We supply machine builders, who fit a small robot into their own cells for loading, packing and light assembly. We need a compact six-axis robot arm for them, about 1,500 a year.

1. It carries 6 kg, tool included, at the tool mount. Most cycles carry 3 kg or less.
2. It reaches 920 mm from the base's turning axis to the wrist centre.
3. The base turns at least 150° each way. With 3 kg, the three main joints reach at least 100°/s and the three wrist joints at least 240°/s.
4. It returns to a taught point within ±0.2 mm.
5. It weighs no more than 40 kg without external cables, so that two people can lift it.
6. Cells have no room for a control cabinet. The base, with its fixed rear fittings, stays within 400 × 280 mm on the table.
7. The table has four M8 threads on a 200 mm square.
8. Existing tools use four M5 screws on a 40 mm circle, and two 5 mm pins on one line, 19 and 20 mm either side of the centre. Tool hoses and leads need a clear way of 15 mm through the mount.
9. It runs on 230 V single-phase mains and takes at most 1,200 W.
10. It offers at least 20 inputs and 12 outputs at 24 V, isolated, with Ethernet, USB and a teach pendant connection.
11. A two-channel emergency stop brings it to rest under control, then removes drive power within 1 s. With power off it holds its load in any position.
12. It works indoors in dry air up to 40 °C, with no fan or filter to clean, and no cable outside the arm that can snag.
13. A failed drive can be changed at the customer's site without taking a joint apart.
14. Price decides most orders, so this is a cheap product for its class. Processes and suppliers are open.

The designer's answer:

**What the stretched arm asks**

The worst load is 6 kg with the arm level. I divide the reach into 100 mm from the base axis to the shoulder joint, 420 to the elbow and 400 to the wrist centre. The tool face lies 80 further out. The payload alone loads the shoulder joint J2 with 6 × 9.81 × 0.90 = 53 N·m. With the arm's own weight I estimate 126 N·m. The elbow J3 sees 6 × 9.81 × 0.48 = 28 N·m from the payload, and about 48 in all.

Accuracy settles the reducers. Two arcminutes of play at the base let a tool at 1,000 mm move by 0.58 mm, more than the whole 0.4 mm band. An ordinary planetary gearbox has more play than that, so it is out. I use strain-wave units, each with a crossed-roller bearing, so one unit carries its link from one side. A fork would need a second bearing in line at each joint.

**Keeping the middle of each joint open**

No cable may hang outside, so the harness has to pass through the joints. A motor in line with J2 would close that way. It would also be wide: motor, brake and encoder are 121 mm long, and on top of the reducer they would stand about 62 mm outside the arm's present cover. I put the motors off the joint axes and drive the hollow reducer inputs of J1 to J5 by 3 mm pitch toothed belts.

Amplifiers in the base would send 18 motor phase wires through J1, besides brake and encoder wires. I put an amplifier on each motor instead, and chain them on a 48 V bus with data. The harness is then two cables, 6 and 4 mm thick. The narrowest sleeve it uses is 17.0 mm inside. The plug is 15.2 × 6, or 16.3 across its corners, so a finished cable passes through.

The motors come in two frames, 60 and 40 mm square. J2 has a 0.95 N·m motor, a 30:60 belt and a 100:1 reducer: 0.95 × 2 × 100 × 0.72 efficiency = 137 N·m, which I rate at 135 against 126. With 3 kg the load falls to about 100 N·m. At 122.5°/s that takes 100 × 2.14 / 0.72 = 297 W from a 300 W motor. With 6 kg at full stretch the same speed would need 374 W, so that is a short-time duty.

| Joint | Belt | Reducer | Rated torque, N·m | Top speed, °/s |
|---|---|---|---|---|
| J1 | 40:60 | 100:1 | 100 | 183.7 |
| J2 | 30:60 | 100:1 | 135 | 122.5 |
| J3 | 30:54 | 100:1 | 64 | 118.8 |
| J4 | 22:44 | 50:1 | 18 | 271.4 |
| J5 | 22:44 | 50:1 | 18 | 296.8 |
| J6 | 22:22 | 80:1 | 17 | 296.8 |

J1's motor turns at 4,590 rpm and makes 0.085 × 481 = 41 V, which leaves some of the 48 V for control. J3's motor sits in a pod 254 mm up the upper arm, not at the elbow 420 mm up, so J2 lifts it on a shorter lever.

**A hollow wrist**

A J6 motor behind its reducer would block the tool's hoses. I keep it in the forearm and cross J5 with a shaft inside the hollow reducer, then turn the corner with mitre gears. Their 0.16 mm backlash at 25.5 mm radius is 0.36°, which the 80:1 reducer cuts to 0.0045°. The way through the wrist is 17 mm at its narrowest. The price is that J5 also turns J6's drive, and software must correct for it.

**Castings, covers and small pieces**

The six links are A356 aluminium, gravity die cast over sand cores, heat treated to T6 and machined. At 1,500 a year a permanent die pays. Pressure-die tools are harder to recover, and solid dies can't form these enclosed rooms. Walls run from 8 mm in the base to 4 in the wrist, with 1.2° of draft and 1.5 mm of stock on the main machined faces. Spars rise into the covers of upper arm and forearm to stiffen them sideways.

The five covers are ABS, 2.5 mm thick, with a 0.5 mm shadow gap that hides small errors along the seam. Sleeves are moulded acetal. Plates and guards are laser cut, and pulleys come from toothed aluminium bar. I buy reducers, motor kits, brakes, encoders, bearings, belts and mitre gears.

**Heat, stops and twisting cables**

The controller stands upright in the base. Its power supply sits on an 8 mm aluminium plate, which two wedge clamps press toward the base wall over a thermal sheet. The casting is the heat sink, so there is no fan.

J1's range leaves little arc for fixed buffers. Its two urethane strips are 120 mm long and lie under the stop pin's track, on either side of a floating steel dog. I estimate 78 J in an unbraked runaway and 38% compression: 0.38 × 120 / 64 = 0.71 rad, or 41° past the stop. The cell must leave that room. J2 has less space before the motor pod meets the shoulder cover, so it gets short nylon blocks. They yield in a crash and are then renewed.

J4 turns 200° each way. Clamps on both sides leave about 285 mm of harness free, so it twists 0.7°/mm; I order wire rated for 1°/mm.

**Building and servicing it**

Motor units, controller and wrist gearing are built on the bench. The joints are closed from the base upward, with wrist, forearm and elbow joined first as one group. Once its joint is closed, each motor unit goes in on a slotted plate and slides to tension its belt. Harness, controller and covers follow. Between J2 and J3 the harness has a service loop, so either motor can be plugged in outside the pod. After motor or belt work the axis is calibrated again.

**Check against the brief**

1. Payload: enough torque by estimate with its centre at the mount, 126 of 135 N·m at J2; a centre 100 mm further out adds 6, and the hose guide and hoses add theirs, so J2's load must be measured. Full stretch with 6 kg is slow, short-time work, and the path planner holds J3 to 12 rad/s² to spare J4's bearing.
2. Reach: met, 100 + 420 + 400 = 920 mm.
3. Movement: base range met at ±170°. By calculation the slowest main joint reaches 118.8°/s and the slowest wrist joint 271.4°/s; both to be tested under load.
4. Repeatability: to be tested.
5. Mass: budgeted at 40 kg with harness and grease, right at the limit, so the hose guide takes it over unless as much is saved elsewhere; to be weighed.
6. Space: met, 336 × 240 mm including the pendant's bypass plug, with no cabinet.
7. Table: met, four 10 mm holes on a 200 mm square.
8. Tool mount: met, with a 17 mm way. Wrist and flange have no earth bond, so a powered tool brings its own earth core through it.
9. Mains: met by calculation. The planner holds what the drives draw from the 48 V bus, their losses included, to 900 W at peaks and a mean of 450 W. Control takes up to 3 × 48 = 144 W more, and I order the supply at least 90% efficient: (900 + 144) / 0.9 = 1,160 W from the mains. The mean of 450 + 144 = 594 W stays within the supply's 600 W. Peaks of 1,200 W at the axes would take 1,493 W from the mains even without the motors' losses, and exceed the supply's own 1,200 W peak. The price is that fast moves of several axes at once gather speed more slowly.
10. Connections: met in provision, with 24 inputs and 16 outputs, isolated and fed by the cell's own 24 V, Ethernet, two USB ports and a pendant socket. The Ethernet receive circuit must be checked before boards are ordered.
11. Stop: when either of its two channels opens, the servos are set to stop all axes on their path within 0.35 s, and drive power to drop after 0.6 s; to be tested. J2's brake gives 1.0 × 200 = 200 N·m against 126, and J3's 0.5 × 180 = 90 against 48. The brakes act through the belts, so a broken belt would let its joint drop. The belts of J2 to J6 must therefore be proven for the highest pull of motor and brake, by their maker's rating and a trial; until then I count the holding as missed. The manual has them renewed at the age that this trial sets, and the arm propped before a belt or motor unit comes off or anyone works under it.
12. Surroundings: no fan, and the arm's own cables run inside, met. Tool hoses and leads come out at the back of the wrist and run along the outside, where they can snag, so there the target is missed. They need a smooth guide along the arm, held on its M4 pads. Its path and mass have to be worked out; its slack at the joints must be tried through every movement, and may cost J4 some range. Temperatures at 40 °C and harness life are to be tested; the harness may rub near J2's sleeve. The arm is not sealed against water.
13. Service: met by layout for motor, brake, encoder and amplifier, which come out as one unit with the joint closed. A failed reducer means opening its joint, so there the target is missed. Its bearing carries the joint, so I see no cheap cure: may a failed reducer be changed with its joint opened? J1's motor unit also needs the shoulder's cable plate off, and J4's the cable yoke.
14. Price: not costed, so a low price isn't shown; castings, bought parts and assembly must be priced before release. Common motor frames, bought reducers and permanent moulds serve it.

The model below still has unproven belts and no hose guide, and its price and the question about failed reducers are open. I won't release it until all four are settled.

design.py (build123d, millimetres) builds the pieces and their assembly, and ends with product, the parts list, where each made piece names the folder of its shop programs. Its other words: bodies: what moves as one, the first standing still; joins: how the copies of a body hold; joints: a tree, each at 0 in the pose drawn; couples: gears, screws, belts and cables; cables: drawn only; order: each copy with the way it comes from, and how far; show: about six seconds of the product at work; stands: false if it is held, hung or bolted down; mounted: what a wall, door or bench holds; hosted: borne by the machine named in part_of; part_of: the larger machine; carries: the load of its use; yearly: how many are made in a year; spec: the ratings, loads, sizes and flows of such a product; drives: what moves each axis; tools: tool points with their payload. Part 1 of 5:

FILE: design.py
"""Six-axis industrial arm, 920 mm reach and 6 kg payload, with its controller in the base."""

import math
from dataclasses import dataclass, replace
from functools import cache
from itertools import combinations

from build123d import *


# Each link is drawn with x forward, y to the robot's left and z up, the upper arm upright and the forearm level.
J2_X, J2_Z, UPPER_ARM, FOREARM, FLANGE_X = 100, 412, 420, 400, 80
POSE = {"J1": -58, "J2": 30, "J3": -25, "J4": 0, "J5": -30, "J6": 0}
RANGE = {"J1": (-170, 170), "J2": (-160, 65), "J3": (-51, 190), "J4": (-200, 200), "J5": (-125, 125), "J6": (-360, 360)}

DRAFT = 1.2
SLOPE = math.tan(math.radians(DRAFT))
LEAD_IN = 0.5
COVER_WALL, SHADOW_GAP, COVER_SEAT = 2.5, 0.5, 3
COVER_BLEND, RECESS_BLEND, SHUT_OFF = 2.5, 1.2, 4  # the covers' inside corners, and the lean of faces on which a mould shuts

# Base
BASE_R, BASE_REAR, BASE_TOP, BASE_EDGE, BASE_WALL = 91, -174, 220, 12, 8
NECK_R, BASE_NECK_R, NECK_TOP, NECK_ROOT = 75, 74.5, 260, 231
FOOT_FRONT, FOOT_HALF, FOOT_H, FOOT_CORNER, FOOT_RELIEF, FOOT_FILLET = 103, 120, 17, 10, 4, 8
DATUM_X, DATUM_HALF, FOOT_RIGHT = 110, 50, 115  # one datum pad stands out in front, and one on the right
NICHE_X, NICHE_Y, NICHE_TOP, NICHE_W = -120, 87, 54, (22, 46)
SIDE_PAD_X, SIDE_PAD_Z = -50, 55
PAD_PITCH, PAD_W = 20, 12

# Shoulder: the neck runs between a front and a back rail into the drum, which it meets at NECK_LEAN.
SHOULDER_Z, SHOULDER_FACE, SHOULDER_CROWN, DRUM_R, NECK_LEAN, SHOULDER_WALL = 263, -75.5, 92, 76, 39, 6.5
FRONT_RAIL, BACK_RAIL = (30, 45), (105, 98)  # how far each rail keeps its heading at the neck and at the drum
DRUM_SECTION = [(DRUM_R - 77 * SLOPE, -77, 90 - DRAFT), (DRUM_R, 0, 90), (DRUM_R - 55 * SLOPE, 55, 90 + DRAFT), (69, 68, 140)]  # across, y, heading
NECK_ANGLES = {"front": (-45, 0, 38, 50), "back": (-45, 0, 24, 36)}
SHOULDER_SEAM_TILT, SHOULDER_SEAM_RISE = 30, 25

# Upper arm: outlines run round circles (x, z, radius; a negative radius is a hollow bend).
ARM_RIM, ARM_WEB, ARM_CROWN, ARM_WALL = -114, -88, -146.3, 6
ARM_OUTLINE = [(0, 0, 74.6), (80, 247, -69), (0, 426, 58), (8, 250, 121)]
ARM_HUB_R, ARM_HUB_FACE, ARM_TOP_R, ARM_TOP_FACE = 75.2, -77, 59, -67.5
ARM_COVER_EDGE = 44
POD_OUTLINE = [(-39, 175, 57), (-50, 253, 57)]
POD_FLARE, POD_TIP, POD_TILT, POD_EDGE = 34, 49, 7.5, (28, 22)

# Elbow: each row is a section from its right end (x, y) to its left end (x, y), with its bulge and half height.
ELBOW_R, ELBOW_FRONT, ELBOW_FACE, ELBOW_HUB_R, ELBOW_WALL, ELBOW_BLEND = 60, 95, -66, 57.5, 5, 6
ELBOW_BULGE = [(1.5, 22, 98), (7, 31, 143)]  # back from the tip, z, heading
ELBOW_ROWS = [((95, -60), (95, 60), 60, 60), ((51, -60), (85, 65), 65, 60), ((7, -60), (75, 70.5), 70.5, 60), ((-37, -60), (65, 75.5), 75.5, 60), ((-82, -60), (55, 80), 80, 60)]
ELBOW_COVER_ROWS = [ELBOW_ROWS[-1], ((-85, -54), (24, 90), 82, 58.5), ((-88, -49), (-8, 97), 82, 56.5), ((-90, -45), (-34, 101), 82, 54.5),
                    ((-91.5, -42), (-47, 100.5), 84, 52.5), ((-93, -38), (-56, 95), 87, 49), ((-94.5, -30), (-62, 84), 91, 42)]

# Forearm: round at the elbow, it fills out to this section (y, z, heading, crease; with the angle of each point on the circle).
FOREARM_START, FOREARM_FULL, FOREARM_CHEEK, FOREARM_WALL = 96.5, 218, -59, 5
FOREARM_SECTION = [(62, 30, 101, 0, 25), (40, 55.5, 167, 0, 52), (0, 60, 180, 0, 90), (-68, 57.5, 184, 0, 130), (-95, 42, 252, 18, 158)]
BELT_SEAM, MOTOR_SEAM, CREASE_BLEND = -71, 37.5, 8
BELT_COVER_START, BELT_COVER_END_R = 142, 56  # the cover's rear edge ends in a land of 1 instead of running out
SCOOP = [(263, 70), (311, FOREARM_CHEEK)]
SCOOP_R, SCOOP_EDGE, SCOOP_BLEND = 34, 12, 4

# Wrist
WRIST_R, WRIST_FACE, WRIST_BACK, WRIST_EDGE, WRIST_WALL = 55, -57.5, -15, 15, 4
NOSE_R, NOSE_FRONT, NOSE_BACK, NOSE_BACK_R, NOSE_BLEND = 45, 74, 10, 38, 6
WRIST_HOLES = [(-5, 34), (-15, 34)]

# Castings: stock on machined faces, and the bosses inside them
STOCK, BOSS_D, BOSS_DEPTH, SPOT_FACE = 1.5, 11, 13, 13
FOOT_HOLES, FOOT_HOLE_D, FOOT_SEAT, FOOT_PINS, FOOT_PIN_D, FOOT_EARTH = [(80, 100), (-120, 100)], 10, 16, [(64, 106)], 8, (-158, 110)
FOOT_PADS = [[(112, 68), (112, 126), (42, 126), (42, 97, 6), (80, 68, 6)], [(-95, 68, 8), (-95, 126), (-180, 126), (-180, 68)]]
BOLT_SEAT_W, BOLT_SEAT_R, BOLT_LENGTH, BOLT_WASHER = 17, 5, 30, 1.6
TABLE_Z = BOLT_LENGTH - BOLT_WASHER - FOOT_SEAT  # the foot bolts' tips are the lowest points, this far inside the table
HATCH_D, HATCH_OPENING, HATCH_CIRCLE = 194, 164, 184
HATCH_Z = 5  # the bottom plate's seat is milled with the soles, and its screw heads clear the table by 1.3
PANEL_SCREWS = [(0, 10), (0, 214), (85, 10), (-85, 10), (85, 79), (-85, 79), (85, 149), (-85, 149), (79, 209), (-79, 209)]
SHOULDER_RING_D, SHOULDER_RECESS, HUB_RECESS, RING_RELIEF = 122, 130, 106, (98, 10.5)
BASE_RIBS, RIB_T = (-50, -17, 17, 50), 6
POD_BOSS_H, POD_RIB_T, CLIP_EAR_H = 16, 7, 9  # the upper arm's bosses stand on ribs and ears that its wall can feed
ARM_EDGE_R = 1.5
FOREARM_WEB, FOREARM_WINDOW, CHEEK_INSIDE = (-59, -53), (188, 251, 46), -65.5
# Spars rise from the upper arm and from the forearm's cheek into their covers, and make both stiff sideways
ARM_SPAR_INSET, ARM_SPAR_TOP, ARM_SPAR_RUNS = (14.5, 21.5), -130, [(-10, 150), (283, 430)]
CHEEK_SPAR_X, CHEEK_SPAR_Z, CHEEK_SPAR_TOP = (268, 425), (35, 41), -86

# Cover screws on each seam: across, along, and the heading in which the recess opens.
SHOULDER_SCREWS = [(64, -62, 0), (64, 55.5, 7), (-57, 78, 100), (-65, -69, -90), (-161.5, 0, 180)]
ARM_SCREWS = [(65, -20, -16), (37, 121, 16), (4.5, 246, 0), (28, 339, -16), (49.5, 440, 15), (-50, 438, 162), (-76.5, 358, 162), (-106.5, 255, 178), (-85, 104, 189), (-46, -50, 228)]
ELBOW_SCREWS = [(163, 36, 64), (163, -36, -64), (18, 0, 180)]
BELT_COVER_SCREWS = [(411, 50, 78), (296, 51, 90), (181, 45.5, 110), (181, -45.5, -110), (296, -51, -90), (411, -50, -78)]
MOTOR_COVER_SCREWS = [(260, 50, 90), (180, 48.5, 95), (108, 40, 93), (108, -40, -93), (180, -48.5, -95), (260, -50, -90)]
RECESS_R, RECESS_WALL, MOTOR_COVER_START = 4.5, 2, 100
# Each link that holds electrics has an earth terminal on a bare boss in a cover's seam: across, along, heading to the wall, and heading of the lug
EARTH_EARS = {"Shoulder cover": (-28, 75, 90, 0), "Arm cover": (-97, 228, 187, -70), "Elbow cover": (90, 48, 90, -20), "Motor cover": (148, -37, -95, 0)}

# Accessory pads, each with M4 threads
ACCESSORY_DEPTH = 7
ARM_PADS, ARM_PAD_Y = [(72, 20, 15), (56.5, 404, -16), (-73.5, -12, 190), (-57, 438, 162)], -108  # x, z, heading
ELBOW_PAD, FOREARM_PADS = (78, 69.5, 62), (150, 120)

# Hard stops just past the ranges of J1, J2, J3 and J5: a steel pin or tooth runs in an arc track and meets a buffer
# J1 turns so far that its strips lie under the track, on both sides of a floating dog; the shoulder's rim keeps them in. J5's strips lie in the ends of its track, under the forearm's cheek.
# Each urethane strip is bonded at its far end and greased elsewhere. It shortens by about 40% (31 MPa) before it fills its track and presses on the walls.
# At full speed with 6 kg and no brake, J1 brings 78 J (38%, 3.4 kN) and J3 8 J (29%, 2.2 kN); their peak torques give 35% and 34%.
# J2's buffers are short nylon blocks, bonded likewise, which stop the arm before its pod reaches the shoulder cover; they are renewed after a crash
OVERRUN, PIN_PRESS, PIN_WALL, PIN_CLEAR = 1.5, 0.02, 5, 0.7
DOG_T, DOG_TOOTH, DOG_FOOT, DOG_PLAY = 10, 8, 30, 0.5
# J3's tooth stands on a striker that a dowel and four screws hold on the reducer's outer ring. Its track lies inside the upper arm's hub, behind a wall of 10.5
STRIKER_W, STRIKER_FOOT, STRIKER_ARC = 11, 4, 90
# Face seals: a root bonded in a groove, and a thin greased lip that leans outward and bends by SEAL_BEND
SEAL_W, SEAL_DEPTH, SEAL_BEND, SEAL_LIP, SEAL_LEAN = 1.5, 1.5, 0.4, (0.7, 0.4), 0.6

# Lamp
LENS_HALF, LENS_T, LENS_FOOT, LENS_PROUD, LENS_LEDGE, LENS_SCREWS = 25, 4, 454, 2.5, 463, [(-16, 468.5), (16, 468.5)]
# A high-intensity amber LED lies in a slot of the lens, set in clear adhesive, and shines straight up at the rim
LAMP_Z, LAMP_H, LAMP_COLLAR, LAMP_SLOT = 467, 5.1, 1, (3.4, 4.7)

# Tool flange
FLANGE_D, FLANGE_T, FLANGE_RECESS, TOOL_CIRCLE, TOOL_PINS, FLANGE_HEAD_DEPTH = 90, 5, 24, 40, [(-19, 0), (20, 0)], 3.5

# Belts, pulleys and mitre gears
BELT_PITCH, PITCH_LINE, BELT_BACK = 3, 0.38, 1.2
GROOVE_DEPTH, GROOVE_R, GROOVE_EDGE = 1.2, 0.9, 0.25  # the round groove H3M of ISO 13050
STUB_D, KEY_W, KEY_SEAT, KEY_WAY, RIM_T, RIM_RISE, FLAT = 8, 2, 1.2, 1, 1, 2.5, 0.7
FIT, PRESS = 0.04, 0.01  # clearance of a pilot and interference of a bearing seat, on the diameter
DIAMOND_LAND, DIAMOND_WAIST, DIAMOND_NECK = 0.8, 3, (3.6, 0.5)  # of the pins that clock the largest rings: with the pilot's play they take up 0.07 along the radius
GEAR_MODULE, GEAR_TEETH, GEAR_FACE, GEAR_BACKLASH, GEAR_FRONT, GEAR_SHOULDER = 1.5, 34, 6, 0.16, 24, 31
GEAR_SHIM, GEAR_NUT, GEAR_THREAD, BOND_GAP = 0.5, (32, 3.5), (25, 0.75), 0.02  # the shims are chosen to set the mesh
GEAR_SEAL, GEAR_SEAL_X = (19, 27, 4), 17  # shuts the gears' room, which holds 30 g of grease, round the wrist sleeve
TUBE_D, TUBE_FLANGE, TUBE_END, TUBE_LIP, SPACER_D = 20, (62, 3), 75.5, 1, 10.4
BEARINGS = {"6001": (12, 28, 8), "6900": (10, 22, 6), "688": (8, 16, 5)}
THREAD_PITCH = {2.5: 0.45, 3: 0.5, 4: 0.7, 5: 0.8}
CLEARANCE = {2.5: 2.9, 3: 3.4, 4: 4.5, 5: 5.5}

# Amplifier board on the side of each motor
BOARD_T, AMP_SIZE, AMP_HOLES, AMP_OVERHANG, PHASE_X = 1.6, (72, 38), [(-24, 10), (16, -10)], 2, 18
AMP_LIFT, AMP_SPACER, SHEET_T = 1, (2.7, 5), 1.2  # two metal spacers hold it over an insulating sheet; the rear one joins its earth pad to the bare housing
PHASE_POST, PHASE_PIN, PHASE_SOCKET_H = 8, 1.3, 3.5
BUS_SOCKET, SENSOR_SOCKET, PLUG_OUT = (10, 17, 6.6), (8, 13, 5), 7  # long, wide, high; the plugs pass through the cable sleeves
BUS_Y, SENSOR_Y, PLUG_GRIP = -9, 10.5, 0.04
POWER_D, SIGNAL_D, LEAD_D, EARTH_D, HARNESS_BEND = 6, 4, 2, 2.5, 20
FLEX_BEND = 4 * POWER_D
CLIP_REACH, CLIP_TAB, CLIP_WALL, CLIP_W = 13, 2, 1.5, 10
ARM_CLIPS, ARM_CLIP_Y = [(-92, 192, 188), (1, 272, -16)], -112  # x, z and heading to the wall
# In the upper arm a guard on two posts lies between each belt and the harness, and carries two clips. Places count from the joint's axis toward its motor
GUARD_Y, GUARD_T, GUARD_SPAN, GUARD_W, GUARD_POSTS, GUARD_CLIP_TURN = -116.5, 1.5, (22, 110), 62, [(54, -1), (92, 8)], 13
# Rubber-lined clamps, 1 under the harness's width, keep the twist of J2, J3 and J4 from the plugs. Shoulder and forearm each have one on an ear
# in a cover's seam: across, along, heading to the wall, and heading of the harness toward its plug
CLAMP_EARS, CLAMP_EAR_REACH, CLAMP_SQUEEZE = {"Shoulder cover": (39, 27, 0, 125), "Motor cover": (169, -20, -100, -50)}, 40, 1
# The elbow's two clamps sit on a yoke behind its motor; both lengths pass between the yoke's legs. Places are y and z
YOKE_X, YOKE_T, YOKE_BOSS_H, YOKE_FOOT, YOKE_CLAMP = -56, 4, 12, (-40, 23), (22, CLIP_REACH)
YOKE_HALF = [(28, 45, 10), (-31, 45, 25), (-49, 21, 5), (-38, 14, 5), (-23, 37, 8), (16, 37, 4)]
SPIGOT_H, SHIELD_LIP, ENCODER_H, END_FLOAT = 2, 4, 13, 0.5
STACK_STEP = 1  # the shoulders on which stator and rotor stop

# Controller on its carrier
CARRIER_T, CARRIER_X, CARRIER_Y, CARRIER_Z, CARRIER_FRONT, CARRIER_TAB = 3, -154, (-80.5, -5), (32, 193), -42, (-56, -22, 16)
CARRIER_SCREWS, CARRIER_SLOT = [(-30, 202), (-48, 202), (-48, 23)], 3
# The supply and the brake resistor sit on the heat plate, whose edges run in two grooved ribs of the base. In each groove a wedge clamp,
# tightened from the rear, presses it onto a milled rail with 1500 N. Between the rails that squeezes the pad from 2 to 1.5, which takes 1100 N at most.
# The plate hangs on the carrier by slots, so the rails place the plate and the panel's windows place the boards
HEAT_T, HEAT_Y, HEAT_Z, HEAT_PAD, HEAT_PAD_T, HEAT_GAP = 8, -77.5, (23, 195), (82, 136), 2, 1.5
LAND_X, RAIL_W, GUIDE_W, GUIDE_RIB, WEDGE_W, WEDGE_SHUT = (-142, -58), 10, 20, 9, 9.5, 10.5
HEAT_SCREWS = [(HEAT_Y + HEAT_T / 2, z) for z in (47, 109, 171)]
WEDGE_Z, WEDGE_TAIL = (HEAT_Z[0] + RAIL_W / 2, HEAT_Z[1] - RAIL_W / 2), 1.5
SUPPLY_X, SUPPLY_Z, SUPPLY_H, SUPPLY_SCREWS, SUPPLY_HEADS = (-146, -20), (39, 149), 41, [(-130, 49), (-36, 49), (-130, 139), (-36, 139)], (8, 4.3)
RESISTOR_AT, RESISTOR_BODY, RESISTOR_LENGTH, RESISTOR_TAB, RESISTOR_HOLES = (-62, 168), (49, 14, 15), 70, 2, [(-19.85, 10.7), (19.85, -10.7)]
BOARD_X, CPU_Z, POWER_Z, CPU_Y, STACK = (-172, -32), (84, 194), (70, 200), 0, 18
POWER_Y = CPU_Y + BOARD_T + STACK
BOARD_POSTS = [(-144, 92), (-52, 92), (-144, 186), (-52, 186)]
EDGE_PLUGS = {"supply": 84, "link": 105, "harness": 126, "teach": 147, "pendant": 168, "resistor": 189}
EARTH_BOSS, EARTH_STUD, LUG_T, LOCK_WASHER_T = (70, 26), (53, 96), 0.8, 0.5
CABLE_PLATE_T, CABLE_EYE, CABLE_PLATE_Z = 2, 28, 322
GROMMET_BORE, GROMMET_NECK, TIE_W = 15, (19, 11), 3.6
CABLE_PLATE_HOLES = {"base": [(31, 9), (31, -9)], "shoulder": [(52, 0), (52, 18)]}

# Rear panel: y and z of each fitting, and for sockets their width, height and length.
PANEL_T, PANEL_Z, PORT_PROUD = 1.5, (4.5, 219.5), 1
PORTS = {"USB A socket": (CPU_Y, 164, 7, 14.5, 14), "USB B socket": (CPU_Y, 141, 11, 12, 16), "Ethernet socket": (CPU_Y, 118, 13.5, 16, 21), "Reset button": (CPU_Y, 94, 5, 6, 8),
         "Stop socket": (POWER_Y, 172, 12.5, 53, 14), "Output strip": (POWER_Y, 128.5, 9, 26, 14), "Input strip": (POWER_Y, 93.5, 9, 37, 14)}
# The holes for the legs of the USB, RJ45 and D-sub 25 standards' sockets: diameter, distance from the socket's face, and pitch.
PORT_LEGS = [("USB A socket", 2.3, 10.3, 13.14), ("USB B socket", 2.3, 10.3, 12.04), ("Ethernet socket", 3.25, 10.95, 11.43), ("Ethernet socket", 1.6, 14, 15.5), ("Stop socket", 3.2, 12.6, 47.1)]
STATUS_LIGHTS = [(3.5, 183), (3.5, 177)]
PANEL_SPARES = [(-37, 92), (-37, 104), (-50, 92), (-50, 104), (-50, 117), (-50, 130)]
PENDANT, PENDANT_D, INLET, INLET_SIZE, CLAMP_SCREW = (60, 150), 22, (46, 43), (24, 14), (60, 113)
CORD_NOTCH, CORD_HEIGHT = (INLET[1], 13), 8  # z and width; the angled mains plug leaves through it
CORD_GRIP = 8  # the clip's bore, for a mains cord 3 G 1.5 that is 9 across
SLOT_COVER, SLOT_SCREWS, SLOT_WINDOW = ((-8, 20), (22, 88)), [(7, 83), (5, 27)], ((-3, 15), (34, 76))
POWER_COVER, POWER_COVER_DEPTH, POWER_COVER_T, POWER_COVER_SCREWS, POWER_COVER_TAB = ((23, 76), (31, 70)), 33, 1, [(40, 77), (68, 24)], 12


# ---------------------------------------------------------------- outlines and solids that many pieces use


def polar(radius, angle):
    return radius * math.cos(math.radians(angle)), radius * math.sin(math.radians(angle))


def ring_of(circle, count, start=0.0):
    return [polar(circle / 2, start + 360 * k / count) for k in range(count)]


def both(points):
    """The points and their mirror images across the first axis."""
    return [(u, side * v) for u, v in points for side in (1, -1)]


def mix(a, b, share):
    return tuple(p + (q - p) * share for p, q in zip(a, b))


def ease(t, start=0.0, end=1.0):
    t = min(max((t - start) / (end - start), 0), 1)
    return t * t * (3 - 2 * t)


def top(z, x=0, y=0):
    return Plane((x, y, z), (1, 0, 0), (0, 0, 1))


def under(z, x=0, y=0):
    return Plane((x, y, z), (1, 0, 0), (0, 0, -1))


def right(y, x=0, z=0):
    return Plane((x, y, z), (1, 0, 0), (0, -1, 0))


def left(y, x=0, z=0):
    return Plane((x, y, z), (1, 0, 0), (0, 1, 0))


def front(x, y=0, z=0):
    return Plane((x, y, z), (0, 1, 0), (1, 0, 0))


def rear(x, y=0, z=0):
    return Plane((x, y, z), (0, -1, 0), (-1, 0, 0))


def hull(circles, inset=0.0):
    """The face inside a band laid anticlockwise round circles (u, v, radius)."""
    rounds = [(Vector(u, v), r - inset) for u, v, r in circles]
    normals = []
    for (a, ra), (b, rb) in zip(rounds, rounds[1:] + rounds[:1]):
        normals.append(math.degrees(math.atan2((b - a).Y, (b - a).X) - math.acos((ra - rb) / (b - a).length)))
    edges = []
    for k, (centre, r) in enumerate(rounds):
        sweep = (normals[k] - normals[k - 1]) % 360 - 360 * (r < 0)
        arc = [centre + Vector(polar(r, normals[k - 1] + sweep * share)) for share in (0, 0.5, 1)]
        onward, radius = rounds[(k + 1) % len(rounds)]
        edges += [Edge.make_three_point_arc(*arc), Edge.make_line(arc[2], onward + Vector(polar(radius, normals[k])))]
    return Face(Wire(edges))


def outline(corners):
    """The face inside corners (u, v) or (u, v, radius)."""
    points, runs = [Vector(*c[:2]) for c in corners], []
    for k, (corner, p) in enumerate(zip(corners, points)):
        if len(corner) == 2:
            runs.append([p])
            continue
        a, b = (points[k - 1] - p).normalized(), (points[(k + 1) % len(points)] - p).normalized()
        half, r = math.radians(a.get_angle(b)) / 2, corner[2]
        runs.append([p + a * (r / math.tan(half)), p + (a + b).normalized() * (r / math.sin(half) - r), p + b * (r / math.tan(half))])
    edges = []
    for run, onward in zip(runs, runs[1:] + runs[:1]):
        edges += [Edge.make_three_point_arc(*run)] if len(run) > 1 else []
        edges.append(Edge.make_line(run[-1], onward[0]))
    return Face(Wire(edges))


def slab(face, plane, start, end):
    """The face, drawn on the plane, from one height over it to another."""
    return Solid.extrude(plane.offset(start) * face, plane.z_dir * (end - start))


def drafted(circles, plane, start, end, draft=DRAFT, inset=0.0):
    """The hull of the circles, narrowing from one height to the other."""
    lean = abs(end - start) * math.tan(math.radians(draft))
    return Solid.make_loft([(plane.offset(h) * hull(circles, inset + more)).outer_wire() for h, more in ((start, 0), (end, lean))], ruled=True)


def rod(d, plane, start, end, at=(0, 0)):
    return Solid.make_cylinder(d / 2, abs(end - start), Plane(plane.from_local_coords((*at, min(start, end))), plane.x_dir, plane.z_dir))


def block(xs, ys, zs):
    return Solid.make_box(*(abs(b - a) for a, b in (xs, ys, zs)), Plane((min(xs), min(ys), min(zs))))


def turned(corners, plane=Plane.XY):
    """The section (radius, height) turned about the plane's normal."""
    return plane * Solid.revolve(Plane.XZ * outline(corners), 360, Axis.Z)


def beyond(plane):
    """All that lies over the plane."""
    return plane * block((-700, 700), (-700, 700), (0, 700))


def curves(frame, knots):
    """Smooth edges through knots (u, v, heading, crease); frame is the origin and the steps in u and v."""
    origin, across, up = frame
    edges = []
    for (u0, v0, h0, c0), (u1, v1, h1, c1) in zip(knots, knots[1:]):
        a, b, turn = Vector(u0, v0), Vector(u1, v1), (h1 - c1 - h0 - c0 + 180) % 360 - 180
        handle = (b - a).length / 3 / math.cos(math.radians(turn / 4)) ** 2
        poles = [a, a + Vector(polar(handle, h0 + c0)), b - Vector(polar(handle, h1 - c1)), b]
        edges.append(Edge.make_bezier(*[origin + across * p.X + up * p.Y for p in poles]))
    return edges


def hollowed(sections, wall, square_end=False):
    """The sections of the room that lies one wall inside these."""
    spots = [[origin + across * u + up * v for u, v, _, _ in knots] for (origin, across, up), knots in sections]
    inner = []
    for i, ((origin, across, up), knots) in enumerate(sections):
        moved = []
        for k, (u, v, heading, crease) in enumerate(knots):
            du, dv = polar(1, heading)
            along = across.cross(up) if square_end and i == len(spots) - 1 else spots[min(i + 1, len(spots) - 1)][k] - spots[max(i - 1, 0)][k]
            depth = wall / abs((up * du - across * dv).dot((across * du + up * dv).cross(along).normalized()))
            moved.append((u - dv * depth, v + du * depth, heading, crease))
        inner.append(((origin, across, up), moved))
    return inner


def lofted(sections):
    return Solid.make_loft([Wire(curves(frame, knots + knots[:1])) for frame, knots in sections])


def half_turned(frame, knots, axis):
    """The round end of a loft: half of its last section, turned half way round the axis."""
    edges = curves(frame, knots)
    ends = [edges[-1] @ 1, edges[0] @ 0]
    feet = [axis.position + axis.direction * (p - axis.position).dot(axis.direction) for p in ends]
    way = [ends[0], *feet, ends[1]]
    return Solid.revolve(Face(Wire(edges + [Edge.make_line(a, b) for a, b in zip(way, way[1:]) if (b - a).length > 0.01])), 180, axis)


def mirrored(knots):
    """A whole section from its upper half."""
    return knots + [(u, -v, 540 - heading, crease) for u, v, heading, crease in reversed(knots)]


@dataclass(frozen=True, eq=False)
class Holes:
    """Like holes under a plane: "drilled", "tapped", "reamed", "bored" (H7, with a lead-in) or "faced" (a flat floor)."""

    plane: Plane
    spots: list
    d: float
    depth: float
    kind: str = "drilled"
    over: float = 0.5  # how far the cut begins above the plane

    @property
    def drill(self):
        """Diameter and depth of the drilled hole."""
        if self.kind == "tapped":
            return self.d - THREAD_PITCH[self.d], self.depth + 1.6 * THREAD_PITCH[self.d]
        return (round(self.d - 0.2, 1), self.depth + 0.6) if self.kind == "reamed" else (self.d, self.depth)

    def places(self, height=0.0):
        return [self.plane.location * Pos(*spot, height) for spot in self.spots]


def bore(*groups):
    """Cuts the holes from the part that is being built."""
    for holes in groups:
        r, (d, depth) = holes.d / 2, holes.drill
        mouth = [(r + LEAD_IN, holes.over), (r + LEAD_IN, 0), (r, -LEAD_IN)] if holes.kind == "bored" else [(r, holes.over)]
        foot = [(d / 2, -holes.depth), (d / 2, -depth)] if d < holes.d else []
        cutter = turned([(0, holes.over), *mouth, (r, -holes.depth), *foot, (0, -depth)])
        add([place * cutter for place in holes.places()], mode=Mode.SUBTRACT)


def tapped_through(plane, spots, d, wall):
    return Holes(plane, spots, d, wall + 2.2 * THREAD_PITCH[d], "tapped")


def seen_from(plane, points):
    return [tuple(plane.to_local_coords(Vector(p)))[:2] for p in points]


def oblong(us, vs, radius=None):
    return outline([(u, v, radius) if radius else (u, v) for u, v in ((us[0], vs[0]), (us[1], vs[0]), (us[1], vs[1]), (us[0], vs[1]))])


def about(middle, size):
    return middle - size / 2, middle + size / 2


def flipped(plane):
    return Plane(plane.origin, plane.x_dir, -plane.z_dir)


CENTRE = [(0, 0)]


# ---------------------------------------------------------------- reducers, motors and where they sit


@dataclass(frozen=True)
class Reducer:
    """A hollow strain-wave unit with its crossed-roller bearing. Heights count from the seat under its outer ring."""

    size: int
    outer: float
    outer_h: float
    outer_circle: float
    outer_screws: int
    inner: float
    height: float
    inner_circle: float
    thread: float
    pilot: float
    pilot_h: float
    hollow: float
    shaft: float
    deck: float  # the casting under the outer ring
    wall: float  # the casting on the circular spline
    hub: tuple  # the pulley's hub: diameter, start and end above the circular spline
    pulley_end: float
    first_screw: float = 15

    @property
    def outer_spots(self):
        return ring_of(self.outer_circle, self.outer_screws, 180 / self.outer_screws)

    @property
    def inner_spots(self):
        return ring_of(self.inner_circle, 12, self.first_screw)

    @property
    def dowel(self):
        """Diameter and length of the dowels that clock both rings, each between two screws."""
        return self.thread, 2 * self.thread + 2

    @property
    def outer_dowel(self):
        return [polar(self.outer_circle / 2, 90)]

    @property
    def inner_dowel(self):
        return [polar(self.inner_circle / 2, self.first_screw + 75)]

    @property
    def mesh_r(self):
        return self.size * 2.54 / 2

    @property
    def belt_z(self):
        return (self.hub[2] + self.pulley_end) / 2

    @property
    def o_ring(self):
        return self.outer - 22

    @property
    def sleeve_flange(self):
        return self.hollow + 13, 2


SIZE_25 = Reducer(25, 110, 22, 102, 12, 86, 40, 77, 4, 67, 4, 29, 38, 10, 9, (50, 5, 14), 26)
SIZE_20 = Reducer(20, 90, 19, 84, 12, 70, 36, 62, 3, 54, 4, 21, 30, 9, 9, (42, 5, 14), 26)
SIZE_17 = Reducer(17, 80, 14, 74, 8, 60, 22, 52, 3, 44, 2.5, 21, 27, 8, 6, (37, 3, 10), 18)
SIZE_17_REAR = replace(SIZE_17, pilot=30, pilot_h=2, first_screw=-6)  # J6: driven from the seat's side
END_COVER, O_RING_CORD, O_RING_GROOVE = 3, 1.5, (2.1, 1.15)


@dataclass(frozen=True)
class Motor:
    """A servo motor. z = 0 is its front face, and the shaft points to +z."""

    side: float
    corner: float
    tie: float
    thread: float
    shield: float
    housing: float
    stator: tuple  # outside, bore, stack
    stack_end: float
    core: float
    bearing: str
    brake: tuple  # diameter, length
    rear_circle: float
    plate: float
    pulley: tuple  # start, width
    belt: float

    @property
    def length(self):
        return self.housing + 2 * self.shield

    @property
    def stack(self):
        return -self.stack_end, self.stator[2] - self.stack_end

    @property
    def ties(self):
        return both([(self.tie, self.tie), (-self.tie, self.tie)])

    @property
    def belt_z(self):
        return self.pulley[0] + self.pulley[1] / 2

    @property
    def board(self):
        return Plane((-self.side / 2 - AMP_LIFT, 0, AMP_SIZE[0] / 2 - AMP_OVERHANG - self.length), (0, 0, -1), (-1, 0, 0))


FRAME_60 = Motor(60, 8, 23, 4, 10, 61, (50, 28, 40), 60.5, 15, "6001", (54, 27), 36, 4, (10, 11), 9)
SHORT_60 = replace(FRAME_60, stator=(*FRAME_60.stator[:2], 27))  # the 200 W motor of J3
FRAME_40 = Motor(40, 5, 15, 3, 8, 56, (32, 18, 38), 55, 12, "6900", (35, 22), 27, 3, (8.5, 7), 6)


def pitch_r(teeth):
    return teeth * BELT_PITCH / math.tau


@dataclass(frozen=True)
class Stop:
    """A pin or tooth on one link of a joint, and its track in the other."""

    r: float
    angle: float
    sense: int  # in which the pin runs through its track
    pin: tuple  # diameter or width, and length
    wide: float
    deep: float
    buffer: tuple  # width, height and length of a strip or block

    def turn(self, length):
        return math.degrees(length / self.r)


@dataclass(frozen=True, eq=False)
class Joint:
    """The reducer sits in a bore of one link (seat), and the next link is screwed on its circular spline (face)."""

    reducer: Reducer
    seat_link: str
    seat: Plane
    rim: float  # the end face of the seat's link, above the seat
    gap: float
    face_link: str
    shift: tuple  # from the one link's origin to the other's
    seal_r: float = 0  # inside the seal's groove
    stop: Stop = None

    @property
    def face(self):
        return Plane(self.seat.offset(self.reducer.height).origin + Vector(self.shift), self.seat.x_dir, self.seat.z_dir)

    @property
    def seam(self):
        """The end face of the link on the circular spline."""
        return flipped(self.face.offset(self.rim + self.gap - self.reducer.height))


JOINTS = {
    "J1": Joint(SIZE_25, "base", top(NECK_TOP - 14), 14, SHOULDER_Z - NECK_TOP, "shoulder", (0, 0, 0), 71, Stop(64, 180, 1, (12, 45), 13, 4, (10, 12, 120))),
    "J2": Joint(SIZE_25, "shoulder", right(SHOULDER_FACE + 28.5, J2_X, J2_Z), 28.5, SHOULDER_FACE - ARM_HUB_FACE, "upper arm", (-J2_X, 0, -J2_Z), 55.5, Stop(65, -90, -1, (12, 45), 13, 10, (10, 10, 15))),
    "J3": Joint(SIZE_20, "elbow", right(ELBOW_FACE + 15), 15, ELBOW_FACE - ARM_TOP_FACE, "upper arm", (0, 0, UPPER_ARM), 55.5, Stop(SIZE_20.outer_circle / 2, 90, 1, (14, 17), 13, 20.5, (10, 10, 25))),
    "J4": Joint(SIZE_17, "forearm", rear(FOREARM_START + 3), 3, FOREARM_START - ELBOW_FRONT, "elbow", (0, 0, 0), 55.5),
    "J5": Joint(SIZE_17, "wrist", right(WRIST_FACE + 21.5), 21.5, WRIST_FACE - FOREARM_CHEEK, "forearm", (FOREARM, 0, 0), 0, Stop(47, 180, -1, (6, 16), 9, 6.5, (7, 6, 35))),
    "J6": Joint(SIZE_17_REAR, "wrist", front(NOSE_FRONT - 24), 24, FLANGE_X - FLANGE_T - NOSE_FRONT, "flange", (0, 0, 0)),
}
J1, J2, J3, J4, J5, J6 = JOINTS.values()
ARM_HUBS = [(J2, ARM_HUB_R), (J3, ARM_TOP_R)]


@dataclass(frozen=True, eq=False)
class Drive:
    """A motor on its slotted plate, and the belt to the joint's axis."""

    motor: Motor
    link: str
    plane: Plane  # the belt's middle plane, with its origin on the driven axis
    teeth: tuple  # motor pulley, driven pulley, belt
    angle: float  # from the driven axis to the motor
    slots: list
    pulley_first: bool = False  # the unit goes in pulley first, and is screwed from behind
    board_turn: float = 0
    square: bool = False  # the plate lies along the link, not along the belt

    @property
    def centres(self):
        small, large, belt = self.teeth
        free = BELT_PITCH * (belt - (small + large) / 2)
        return (free + math.sqrt(free ** 2 - 8 * (pitch_r(large) - pitch_r(small)) ** 2)) / 4

    @property
    def plate(self):
        """The motor's front face, with x toward the driven axis."""
        heading = Rot(0, 0, 0 if self.square else self.angle + 180)
        return self.plane.location * Pos(*polar(self.centres, self.angle)) * heading * Rot(180 * self.pulley_first, 0, 0) * Pos(0, 0, -self.motor.belt_z)

    @property
    def body(self):
        return self.plate * Rot(0, 0, self.board_turn)

    @property
    def screw(self):
        return 22 if self.link == "shoulder" else 12

    @property
    def threads(self):
        plane = flipped(Plane(self.plate).offset(self.motor.plate)) if self.pulley_first else Plane(self.plate)
        return Holes(plane, seen_from(plane, [(self.plate * Pos(*slot)).position for slot in self.slots]), 4, self.screw - 2.5, "tapped")


POD_SLOTS, WRIST_SLOTS, SLOT_TRAVEL = [(50, 24), (50, -24), (0, 44)], [(28, 15), (28, -15), (-44, 0)], 4
DRIVES = {
    "J1": Drive(FRAME_60, "shoulder", J1.face.offset(SIZE_25.belt_z), (40, 60, 91), 20, [(12, -39), (30, 39), (2, 39)], pulley_first=True),
    "J2": Drive(FRAME_60, "upper arm", J2.face.offset(SIZE_25.belt_z), (30, 60, 165), 102.5, POD_SLOTS, board_turn=90),
    "J3": Drive(SHORT_60, "upper arm", J3.face.offset(SIZE_20.belt_z), (30, 54, 158), 253.5, POD_SLOTS, board_turn=90),
    "J4": Drive(FRAME_40, "elbow", J4.face.offset(SIZE_17.belt_z), (22, 44, 67), 180, [(9, 26), (9, -26), (25, 26)], pulley_first=True),
    "J5": Drive(FRAME_40, "forearm", J5.face.offset(SIZE_17.belt_z), (22, 44, 149), 172.5, WRIST_SLOTS, square=True),
    "J6": Drive(FRAME_40, "forearm", J5.face.offset(SIZE_17.belt_z + 10), (22, 22, 138), 187.5, WRIST_SLOTS, square=True),
}
CROSS_PULLEY = -DRIVES["J6"].plane.origin.Y - FRAME_40.pulley[1] / 2  # along J5, from the wrist's centre

SHOULDER_SEAM = Plane(Pos(J2_X, 0, J2_Z) * Rot(0, -SHOULDER_SEAM_TILT, 0) * Pos(0, 0, SHOULDER_SEAM_RISE))
RING_ISLAND = about(0, 113), (-90, J2.seat.origin.Y + SIZE_25.deck + 1)  # the shoulder's seam is milled round this
SEAM_RUN = Vector(ELBOW_ROWS[-1][1]) - Vector(ELBOW_ROWS[-1][0])
SEAM_ANGLE = math.degrees(math.atan2(SEAM_RUN.Y, SEAM_RUN.X))
ELBOW_SEAM = Plane(Vector(ELBOW_ROWS[-1][0]), SEAM_RUN, Vector(0, 0, 1).cross(SEAM_RUN))
COVERS = {
    "Shoulder cover": ("shoulder", SHOULDER_SEAM, SHOULDER_SCREWS),
    "Arm cover": ("upper arm", right(ARM_RIM), ARM_SCREWS),
    "Elbow cover": ("elbow", ELBOW_SEAM, ELBOW_SCREWS),
    "Belt cover": ("forearm", right(BELT_SEAM), BELT_COVER_SCREWS),
    "Motor cover": ("forearm", left(MOTOR_SEAM), MOTOR_COVER_SCREWS),
}
PANEL = front(BASE_REAR - PANEL_T)
CABLE_PLATES = {"base": Pos(0, 0, J1.seat.origin.Z - SIZE_25.deck - CABLE_PLATE_T), "shoulder": Pos(0, 0, CABLE_PLATE_Z) * Rot(0, 0, -90)}


# ---------------------------------------------------------------- what is machined in the castings


def seat_dowel(joint):
    d, length = joint.reducer.dowel
    return Holes(joint.seat, joint.reducer.outer_dowel, d - PIN_PRESS, length / 2, "reamed")


def face_dowel(unit, face):
    (d, length), plane = unit.dowel, flipped(face)
    return Holes(plane, seen_from(plane, [face.from_local_coords(*unit.inner_dowel)]), d - PIN_PRESS, length / 2, "reamed")


def seat_holes(joint, flange=None):
    """The H7 bore for the outer ring, the recess for a sleeve's flange, the threads and the dowel's hole."""
    unit = joint.reducer
    recess = [] if joint is J6 else [Holes(joint.seat, CENTRE, *(flange or unit.sleeve_flange), "bored")]
    return [Holes(joint.seat.offset(joint.rim), CENTRE, unit.outer, joint.rim, "bored"), *recess, tapped_through(joint.seat, unit.outer_spots, unit.thread, unit.deck), seat_dowel(joint)]


def face_holes(joint):
    """The face and H7 pilot bore for the circular spline, and the holes for its screws and dowel."""
    unit, plane = joint.reducer, flipped(joint.face)
    margin, over = (2, J3.stop.deep) if joint is J3 else (6, STOCK + 0.5)
    return [Holes(plane, CENTRE, unit.inner + margin, 0, "faced", over), Holes(plane, CENTRE, unit.pilot, unit.wall + 2, "bored"), Holes(plane, unit.inner_spots, CLEARANCE[unit.thread], unit.wall + 2),
            face_dowel(unit, joint.face)]


def head_seats(joint):
    return Holes(joint.face.offset(joint.reducer.wall), joint.reducer.inner_spots, 2 * joint.reducer.thread, 0, "faced", 2)


def stop_hole(joint):
    on_seat = joint is J2
    origin, plane = (joint.seat, joint.seat.offset(joint.rim)) if on_seat else (joint.face, joint.seam)
    stop, (d, length) = joint.stop, joint.stop.pin
    return Holes(plane, seen_from(plane, [origin.from_local_coords(polar(stop.r, stop.angle))]), d - PIN_PRESS, length + PIN_CLEAR - stop.deep - joint.gap, "reamed")


DOG_R = J1.stop.r - J1.stop.wide / 2 + PIN_CLEAR  # the dog's inner face


def track(name):
    """The plane of a joint's stop track, its slots (first angle, last angle, depth) and its buffers (first angle, depth)."""
    joint = JOINTS[name]
    stop, (side, height, length) = joint.stop, joint.stop.buffer
    low, high = sorted(stop.angle + stop.sense * end for end in RANGE[name])
    plane, first, last = (joint.seam, -high - OVERRUN, OVERRUN - low) if joint in (J2, J3) else (joint.seat.offset(joint.rim), low - OVERRUN, high + OVERRUN)
    run = [(first, last, stop.deep)]
    if joint is J1:
        last = math.degrees(math.atan(DOG_FOOT / 2 / DOG_R))
        first, depth = -last, stop.deep + height
    else:
        run, first, last, depth = [], first - stop.turn(stop.pin[0] / 2), last + stop.turn(stop.pin[0] / 2), stop.deep
    more = stop.turn(length - 0.45 * math.sqrt(stop.wide ** 2 - side ** 2))  # the strip's corners bear in the slot's round end
    return plane, [*run, (first - more, last + more, depth)], [(first - stop.turn(length), depth), (last, depth)]


def cover_threads(name):
    _, seam, screws = COVERS[name]
    return Holes(seam, [screw[:2] for screw in screws], 4, 7.7, "tapped")


def earth_thread(name):
    return replace(cover_threads(name), spots=[EARTH_EARS[name][:2]])


def clamp_thread(name):
    return Holes(COVERS[name][1], [CLAMP_EARS[name][:2]], 4, CLIP_EAR_H + 2, "tapped")


def accessory(plane, spots=((-PAD_PITCH / 2, 0), (PAD_PITCH / 2, 0)), depth=ACCESSORY_DEPTH + 1):
    return Holes(plane, spots, 4, depth, "tapped")


def from_rear(x, spots, depth):
    return Holes(rear(x), [(-y, z) for y, z in spots], 4, depth, "tapped")


def cable_plate_threads(link):
    plane = J1.seat if link == "base" else top(CABLE_PLATE_Z)
    return tapped_through(plane, seen_from(plane, [(CABLE_PLATES[link] * Pos(*spot)).position for spot in CABLE_PLATE_HOLES[link]]), 4, SIZE_25.deck)


def on_bosses(threads):
    return [replace(threads, d=SPOT_FACE, depth=0, kind="faced", over=STOCK), threads]


BASE_PADS = [accessory(Plane((SIDE_PAD_X, side * (BASE_R + 1), SIDE_PAD_Z), (0, 0, 1), (0, side, 0))) for side in (1, -1)]
ARM_EDGE_PADS = [accessory(Plane(right(ARM_PAD_Y, x, z).location * Rot(0, 0, heading + 90) * Rot(90, 0, 0)).offset(1), depth=ARM_WALL + 6) for x, z, heading in ARM_PADS]
ELBOW_SIDE_PAD = accessory(Plane(Vector(ELBOW_PAD[:2]), (0, 0, 1), Vector(polar(1, ELBOW_PAD[2]))))
FOREARM_TOP_PADS = accessory(top(ELBOW_R + 0.5), [*both([(FOREARM_PADS[0], PAD_PITCH / 2)]), (FOREARM_PADS[1], 0)])
HATCH_SEAT, HATCH_THREADS = Holes(under(HATCH_Z), CENTRE, HATCH_D + 1, 0, "faced", STOCK), Holes(under(HATCH_Z), ring_of(HATCH_CIRCLE, 6), 4, 9, "tapped")
PANEL_THREADS, CARRIER_THREADS, EARTH_THREAD = from_rear(BASE_REAR, PANEL_SCREWS, 8), from_rear(CARRIER_X, CARRIER_SCREWS, 8), from_rear(CARRIER_X, [EARTH_BOSS], 8)

LENS_THREADS = Holes(right(ARM_RIM + LENS_T), LENS_SCREWS, 3, 7, "tapped")
ARM_CLIP_THREADS = Holes(right(ARM_CLIP_Y), [clip[:2] for clip in ARM_CLIPS], 4, CLIP_EAR_H + 2, "tapped")
GUARD_SEATS = [right(GUARD_Y, 0, DRIVES[name].plane.origin.Z).location * Rot(0, 0, DRIVES[name].angle) for name in ("J2", "J3")]
GUARD_THREADS = Holes(right(GUARD_Y), seen_from(right(GUARD_Y), [(seat * Pos(*spot)).position for seat in GUARD_SEATS for spot in GUARD_POSTS]), 4, 10, "tapped")
YOKE_FEET = from_rear(YOKE_X, both([YOKE_FOOT]), 8)
RING_RELIEF_BORE = Holes(J3.seam, CENTRE, *RING_RELIEF, "bored")
GEAR_SEAL_HOLES = [Holes(front(GEAR_SEAL_X), CENTRE, SIZE_17.hollow - 0.5, GEAR_SEAL_X - NOSE_BACK + 1), Holes(front(GEAR_SEAL_X), CENTRE, *GEAR_SEAL[1:], "bored")]
MACHINED = {
    "base": [*seat_holes(J1), cable_plate_threads("base"), HATCH_SEAT, HATCH_THREADS, PANEL_THREADS, *on_bosses(CARRIER_THREADS), *on_bosses(EARTH_THREAD), *BASE_PADS,
             Holes(under(0), both(FOOT_HOLES), FOOT_HOLE_D, FOOT_H + 2), Holes(under(0), both(FOOT_PINS), FOOT_PIN_D, FOOT_H + 2, "reamed"),
             tapped_through(under(0), [(FOOT_EARTH[0], -FOOT_EARTH[1])], 5, FOOT_H + 1)],
    "shoulder": [*face_holes(J1), head_seats(J1), stop_hole(J1), *seat_holes(J2), stop_hole(J2), *on_bosses(DRIVES["J1"].threads), *on_bosses(cable_plate_threads("shoulder")), cover_threads("Shoulder cover")],
    "upper arm": [*face_holes(J2), *face_holes(J3), head_seats(J2), head_seats(J3), *on_bosses(DRIVES["J2"].threads), *on_bosses(DRIVES["J3"].threads),
                  RING_RELIEF_BORE, *on_bosses(ARM_CLIP_THREADS), *on_bosses(GUARD_THREADS), cover_threads("Arm cover"), LENS_THREADS, *ARM_EDGE_PADS],
    "elbow": [*seat_holes(J3), *face_holes(J4), head_seats(J4), *on_bosses(DRIVES["J4"].threads), *on_bosses(YOKE_FEET), cover_threads("Elbow cover"), ELBOW_SIDE_PAD],
    "forearm": [*seat_holes(J4), *face_holes(J5), head_seats(J5), stop_hole(J5), *on_bosses(DRIVES["J5"].threads), *on_bosses(DRIVES["J6"].threads),
                cover_threads("Belt cover"), cover_threads("Motor cover"), FOREARM_TOP_PADS],
    "wrist": [*seat_holes(J5, TUBE_FLANGE), *seat_holes(J6), *GEAR_SEAL_HOLES, accessory(left(WRIST_BACK), both(WRIST_HOLES))],
}
for cover_name in EARTH_EARS:
    MACHINED[COVERS[cover_name][0]] += on_bosses(earth_thread(cover_name))
for cover_name in CLAMP_EARS:
    MACHINED[COVERS[cover_name][0]] += on_bosses(clamp_thread(cover_name))


# ---------------------------------------------------------------- the skin; with a wall, the room inside it


@cache
def base_form(wall=0.0):
    r, roof = BASE_R - wall, BASE_TOP - wall
    toe = [(r, FOOT_H - 5)] if wall else [(r + FOOT_FILLET + 1, FOOT_H - 5), (r + FOOT_FILLET + 1, FOOT_H), (r, FOOT_H + 0.5, FOOT_FILLET)]
    side = [*toe, (r, roof, BASE_EDGE - wall), (0, roof + 3)]
    with BuildPart() as form:
        add(slab(outline(side + [(-c[0], *c[1:]) for c in side[-2::-1]]), Plane.YZ, BASE_REAR - 10, 0))
        revolve(Plane.XZ.rotated((0, 0, -90)) * outline([(0, FOOT_H - 5), *side]), Axis.Z, 180)
        if not wall:
            add(turned([(0, 205), (86, 205), (86, 214), (BASE_NECK_R, NECK_ROOT - 7, 14), (BASE_NECK_R, NECK_TOP + 10), (0, NECK_TOP + 10)], Plane.XY.rotated((0, 0, 150))))
    return form.part


@cache
def shoulder_form(wall=0.0):
    lean, centre, up = Vector(polar(1, NECK_LEAN)[0], 0, polar(1, NECK_LEAN)[1]), Vector(J2_X, 0, J2_Z), Vector(0, 0, 1)
    rails = []
    for side, (low, high) in ((1, FRONT_RAIL), (-1, BACK_RAIL)):
        start, end = Vector(side * NECK_R, 0, SHOULDER_Z - 3), centre + Vector(lean.Z, 0, -lean.X) * (side * DRUM_R)
        rails.append((start, start + up * low, end - lean * high, end))
    sections = []
    for t in (k / 12 for k in range(13)):
        ahead, behind = (a * (1 - t) ** 3 + b * (3 * t * (1 - t) ** 2) + c * (3 * t * t * (1 - t)) + d * t ** 3 for a, b, c, d in rails)
        half, sides = (ahead - behind).length / 2, []
        for angles, full in ((NECK_ANGLES["front"], ease(t, 0, 0.9)), (NECK_ANGLES["back"], ease(t, 0.2, 1))):
            knots = [mix((*polar(NECK_R, a), a + 90), drum, full) for a, drum in zip(angles, DRUM_SECTION)]
            sides.append([(u * half / knots[1][0], y, heading, DRAFT * full * (y == 0)) for u, y, heading in knots])
        crown = NECK_R + (SHOULDER_CROWN - NECK_R) * ease(t, 0.05, 0.85)
        knots = [*sides[0], (0, crown, 180, 0), *[(-u, y, 360 - heading, crease) for u, y, heading, crease in sides[1][::-1]], (0, -NECK_R - 30 * ease(t, 0.02, 1), 360, 0)]
        sections.append((((ahead + behind) / 2, (ahead - behind).normalized(), Vector(0, 1, 0)), knots))
    sections = hollowed(sections, wall, square_end=True)
    frame, knots = sections[-1]
    with BuildPart() as form:
        add(lofted(sections))
        add(half_turned(frame, knots[-1:] + knots[:5], Axis(centre, (0, -1, 0))))
    return form.part


@cache
def arm_form(wall=0.0):
    middle = sum(z for _, z, _ in POD_OUTLINE) / 2
    tip = Plane(right(POD_TIP, 0, middle).location * Rot(POD_TILT, 0, 0) * Pos(0, 2 - middle))
    rows = [(right(ARM_WEB - 0.5 + POD_FLARE - polar(POD_FLARE + wall, a)[0]), polar(POD_FLARE + wall, a)[1] - POD_FLARE) for a in (6, 20, 34, 48, 62, 76, 88)]
    edge = [(tip.offset(POD_EDGE[1] - polar(POD_EDGE[1] - wall, a)[1]), 2.5 + POD_EDGE[0] - polar(POD_EDGE[0] - wall, a)[0]) for a in (2, 16, 30, 44, 58, 72, 86)]
    wires = [(plane * hull(POD_OUTLINE, inset)).outer_wire() for plane, inset in rows + edge]
    with BuildPart() as form:
        add(block((-200, 200), (ARM_RIM - 20, ARM_WEB - wall), (-100, 520)))
        for run in (wires[:len(rows)], wires[len(rows) - 1:len(rows) + 1], wires[len(rows):]):
            add(Solid.make_loft(run))
        add(drafted(ARM_OUTLINE, right(ARM_RIM), 5, -180, inset=wall - 5 * SLOPE), mode=Mode.INTERSECT)
    return form.part


@cache
def arm_cover_form(wall=0.0):
    """The crown is part of an ellipse, from 20 degrees at the rim to 86 at the flat back."""
    (c0, s0), (c1, s1) = polar(1, 20), polar(1, 86)
    wide, deep = ARM_COVER_EDGE / (c0 - c1), (ARM_RIM - ARM_CROWN) / (s1 - s0)
    rows = [polar(1, a) for a in range(20, 87, 11)]
    return Solid.make_loft([(right(ARM_RIM + deep * s0 - (deep - wall) * s) * hull(ARM_OUTLINE, wide * c0 - (wide - wall) * c)).outer_wire() for c, s in rows])


def elbow_sections(rows):
    sections = []
    for a, b, bulge, half in rows:
        full = min((bulge - ELBOW_R) / 30, 1)
        across = (Vector(b) - Vector(a)) / (ELBOW_R + bulge)
        tip = [mix((ELBOW_R - polar(ELBOW_R, angle)[0], polar(ELBOW_R, angle)[1], angle + 90), knot, full) for angle, knot in zip((21, 32), ELBOW_BULGE)]
        knots = [(bulge - back, z, heading, 0) for back, z, heading in tip] + [(*polar(ELBOW_R, angle), angle + 90, 0) for angle in (90, 140)]
        sections.append(((Vector(a) + across * ELBOW_R, across, Vector(0, 0, half / ELBOW_R)), mirrored(knots)))
    return sections


@cache
def elbow_form(wall=0.0):
    return lofted(hollowed(elbow_sections(ELBOW_ROWS), wall))


@cache
def elbow_cover_form(wall=0.0):
    sections = hollowed(elbow_sections(ELBOW_COVER_ROWS), wall)
    return lofted(sections[:4]) + lofted(sections[3:-1] if wall else sections[3:])


@cache
def forearm_form(wall=0.0):
    sections = []
    for t in (k / 10 for k in range(11)):
        knots = [mix((*polar(ELBOW_R, angle), angle + 90, 0), knot, ease(t)) for *knot, angle in FOREARM_SECTION]
        x = FOREARM_START - 3 + (FOREARM_FULL - FOREARM_START + 3) * t
        sections.append(((Vector(x, 0, 0), Vector(0, 1, 0), Vector(0, 0, 1)), mirrored(knots)))
    sections = hollowed(sections, wall, square_end=True)
    (_, *steps), knots = sections[-1]
    nose = (Vector(FOREARM, 0, 0), *steps)
    (x0, y0), (x1, y1) = SCOOP
    lean = math.degrees(math.atan2(x1 - x0, y0 - y1))
    hollow = (x1 + SCOOP_R * math.tan(math.radians(45 - lean / 2)), y1 + SCOOP_R, SCOOP_R)
    crest = Vector(mix(*SCOOP, 0.1)) - Vector(polar(SCOOP_EDGE, lean))
    scoop = [hollow, (520, y1 + 20, 20), (520, 120, 20), (200, 100, 20), (crest.X, crest.Y, -SCOOP_EDGE)]
    with BuildPart() as form:
        add(lofted(sections))
        extrude(Face(Wire(curves(nose, knots + knots[:1]))), FOREARM - FOREARM_FULL, dir=(-1, 0, 0))
        add(half_turned(nose, knots[2:5], Axis(nose[0], (0, 1, 0))))
        add(Solid.make_loft([(top(z) * hull(scoop, -wall - abs(z) * SLOPE)).outer_wire() for z in (-70, 0, 70)], ruled=True), mode=Mode.SUBTRACT)
        if not wall:
            fillet(form.edges(Select.NEW), SCOOP_BLEND)
    return form.part


def roofed(plane):
    """All that lies over a face that falls away from the parting at z = 0 by the draft."""
    ridge = Plane(plane.origin, (0, 0, 1), Vector(0, 0, 1).cross(plane.z_dir))
    return slab(outline([(-80, -80 * SLOPE), (0, 0), (80, -80 * SLOPE), (80, 20), (-80, 20)]), ridge, -80, 80)


def capped(corners, axis, end, radius):
    """A turned body that ends in a flat with a round edge. The flat leans back by the draft above z = 0."""
    with BuildPart() as body:
        add(turned(corners, axis))
        add(beyond(Plane(end.origin, end.x_dir, end.z_dir + Vector(0, 0, SLOPE))), mode=Mode.SUBTRACT)
        fillet(body.edges(Select.NEW), radius)
    return body.part


@cache
def wrist_form(wall=0.0):
    face, mouth = WRIST_FACE - 5, NOSE_FRONT + 5
    drum = capped([(0, face), (WRIST_R - wall, face), (WRIST_R - wall, 0), (0, 0)], left(0).rotated((0, 160, 0)), left(WRIST_BACK - wall), WRIST_EDGE - wall)
    taper = [(0, mouth), (NOSE_R - wall, mouth), (NOSE_R - wall, 56, 200), (NOSE_BACK_R - wall, NOSE_BACK - 1 + wall), (0, NOSE_BACK - 1 + wall)]
    nose = capped(taper, front(0).rotated((-20, 0, 0)), rear(NOSE_BACK + wall), WRIST_EDGE - wall)
    with BuildPart() as form:
        add(drum)
        add(nose)
        if not wall:
            fillet(form.edges(Select.NEW), NOSE_BLEND)
        split(bisect_by=Plane.XY)
        mirror(about=Plane.XY)
    return form.part


# ---------------------------------------------------------------- castings: each as its outside and its cored room, then machined


def deck(joint, d):
    """The metal round a reducer's seat."""
    return rod(d, joint.seat, -joint.reducer.deck, joint.rim + 8)


def cored_seat(joint, way=None):
    r, way = joint.reducer.outer / 2 - STOCK, (way or joint.reducer.hollow + 7) / 2
    low, high = -joint.reducer.deck - 3, joint.rim + STOCK + 2
    return turned([(0, low), (way, low), (way, STOCK), (r, STOCK, 1.5), (r, high), (0, high)], joint.seat)


def cored_recess(joint, d):
    """The room round a reducer in the link that is screwed on it, with stock on the face and in the pilot bore."""
    unit = joint.reducer
    mouth, pad, way = joint.rim + joint.gap - unit.height - STOCK - 2, unit.inner / 2 + 1, unit.pilot / 2 - STOCK
    floor = [(d / 2 - 0.8, -STOCK, 3)] if joint is J3 else [(d / 2 - 0.8, 1, 3), (pad + 1.5, 1), (pad, -STOCK)]
    return turned([(0, mouth), (d / 2, mouth), *floor, (way, -STOCK), (way - 0.5, unit.wall + 4), (0, unit.wall + 4)], joint.face)


def stop_abutment():
    """The block in the upper arm's hub, between the ends of J3's track, on which both strips bear."""
    plane, [(first, last, depth)], _ = track("J3")
    near, far = about(J3.stop.r + 3, J3.stop.wide + 2)
    corners = [(*polar(r, angle), 3) for r, angle in ((near, last), (far + 3, last), (far + 3, first), (near, first))]
    return drafted(corners, plane, -depth, STOCK - RING_RELIEF[1], 2)


def creases(shape, rim):
    """The edges over the rim in which two faces meet at an angle."""
    found = []
    for a, b in combinations(shape.faces(), 2):
        shared = [edge for edge in a.edges() if edge in b.edges() and rim.to_local_coords(edge @ 0.5).Z > 0.01]
        found += [edge for edge in shared if a.normal_at(edge @ 0.5).get_angle(b.normal_at(edge @ 0.5)) > 12]
    return found


def posts(threads, length, stock=1.0):
    return [rod(BOSS_D, threads.plane, -length, stock, spot) for spot in threads.spots]


def ears(screws, radius, reach=30):
    """For each cover screw, the circles of a tongue that runs from it out through the wall."""
    return [[(u, v, radius), (u + polar(reach, heading)[0], v + polar(reach, heading)[1], radius)] for u, v, heading in screws]


def seam_bosses(name):
    _, seam, screws = COVERS[name]
    earth = [EARTH_EARS[name][:3]] if name in EARTH_EARS else []
    return [slab(hull(ear), seam, -BOSS_DEPTH, STOCK) for ear in ears(screws + earth, BOSS_D / 2 - 0.5)]


def clamp_ear(name):
    """A tongue from the wall, just under the seam, with a raised seat for a harness clamp."""
    threads, [ear] = clamp_thread(name), ears([CLAMP_EARS[name][:3]], BOSS_D / 2 + 0.5, CLAMP_EAR_REACH)
    return [slab(hull(ear), threads.plane, -CLIP_EAR_H, -STOCK), *posts(threads, 3)]


def pad(holes, depth, spots=None):
    ends = spots or holes.spots
    return drafted([(*ends[0], PAD_W / 2), (*ends[-1], PAD_W / 2)], holes.plane, 0, -depth, draft=-10)


def with_stock(form, planes, stock):
    """The form with a layer on each of its flat ends that lie in these planes."""
    ends = [min(form.faces().filter_by(GeomType.PLANE), key=lambda face: abs(plane.to_local_coords(face.center()).Z)) for plane in planes]
    return form + [Solid.extrude(end, plane.z_dir * stock) for end, plane in zip(ends, planes)]


def opened(room, seam):
    """The room, run out square through a seam, so that the wall ends blunt."""
    under_seam = seam.offset(-2)
    return with_stock(room - beyond(under_seam), [under_seam], STOCK + 4)


def track_slot(stop, first, last, inset=0.0):
    return SlotArc(Edge.make_circle(stop.r, start_angle=first, end_angle=last), stop.wide - 2 * inset, mode=Mode.PRIVATE).face()


def cut_track(name):
    plane, slots, _ = track(name)
    for first, last, depth in slots:
        with BuildSketch(plane) as way:
            add(track_slot(JOINTS[name].stop, first, last))
        extrude(way.sketch, -depth, dir=plane.z_dir, mode=Mode.SUBTRACT)


def cut_seal_groove(joint):
    inside, outside = joint.seal_r, joint.seal_r + SEAL_W
    add(turned([(inside, 1), (outside, 1), (outside, -SEAL_DEPTH), (inside, -SEAL_DEPTH)], joint.seam), mode=Mode.SUBTRACT)
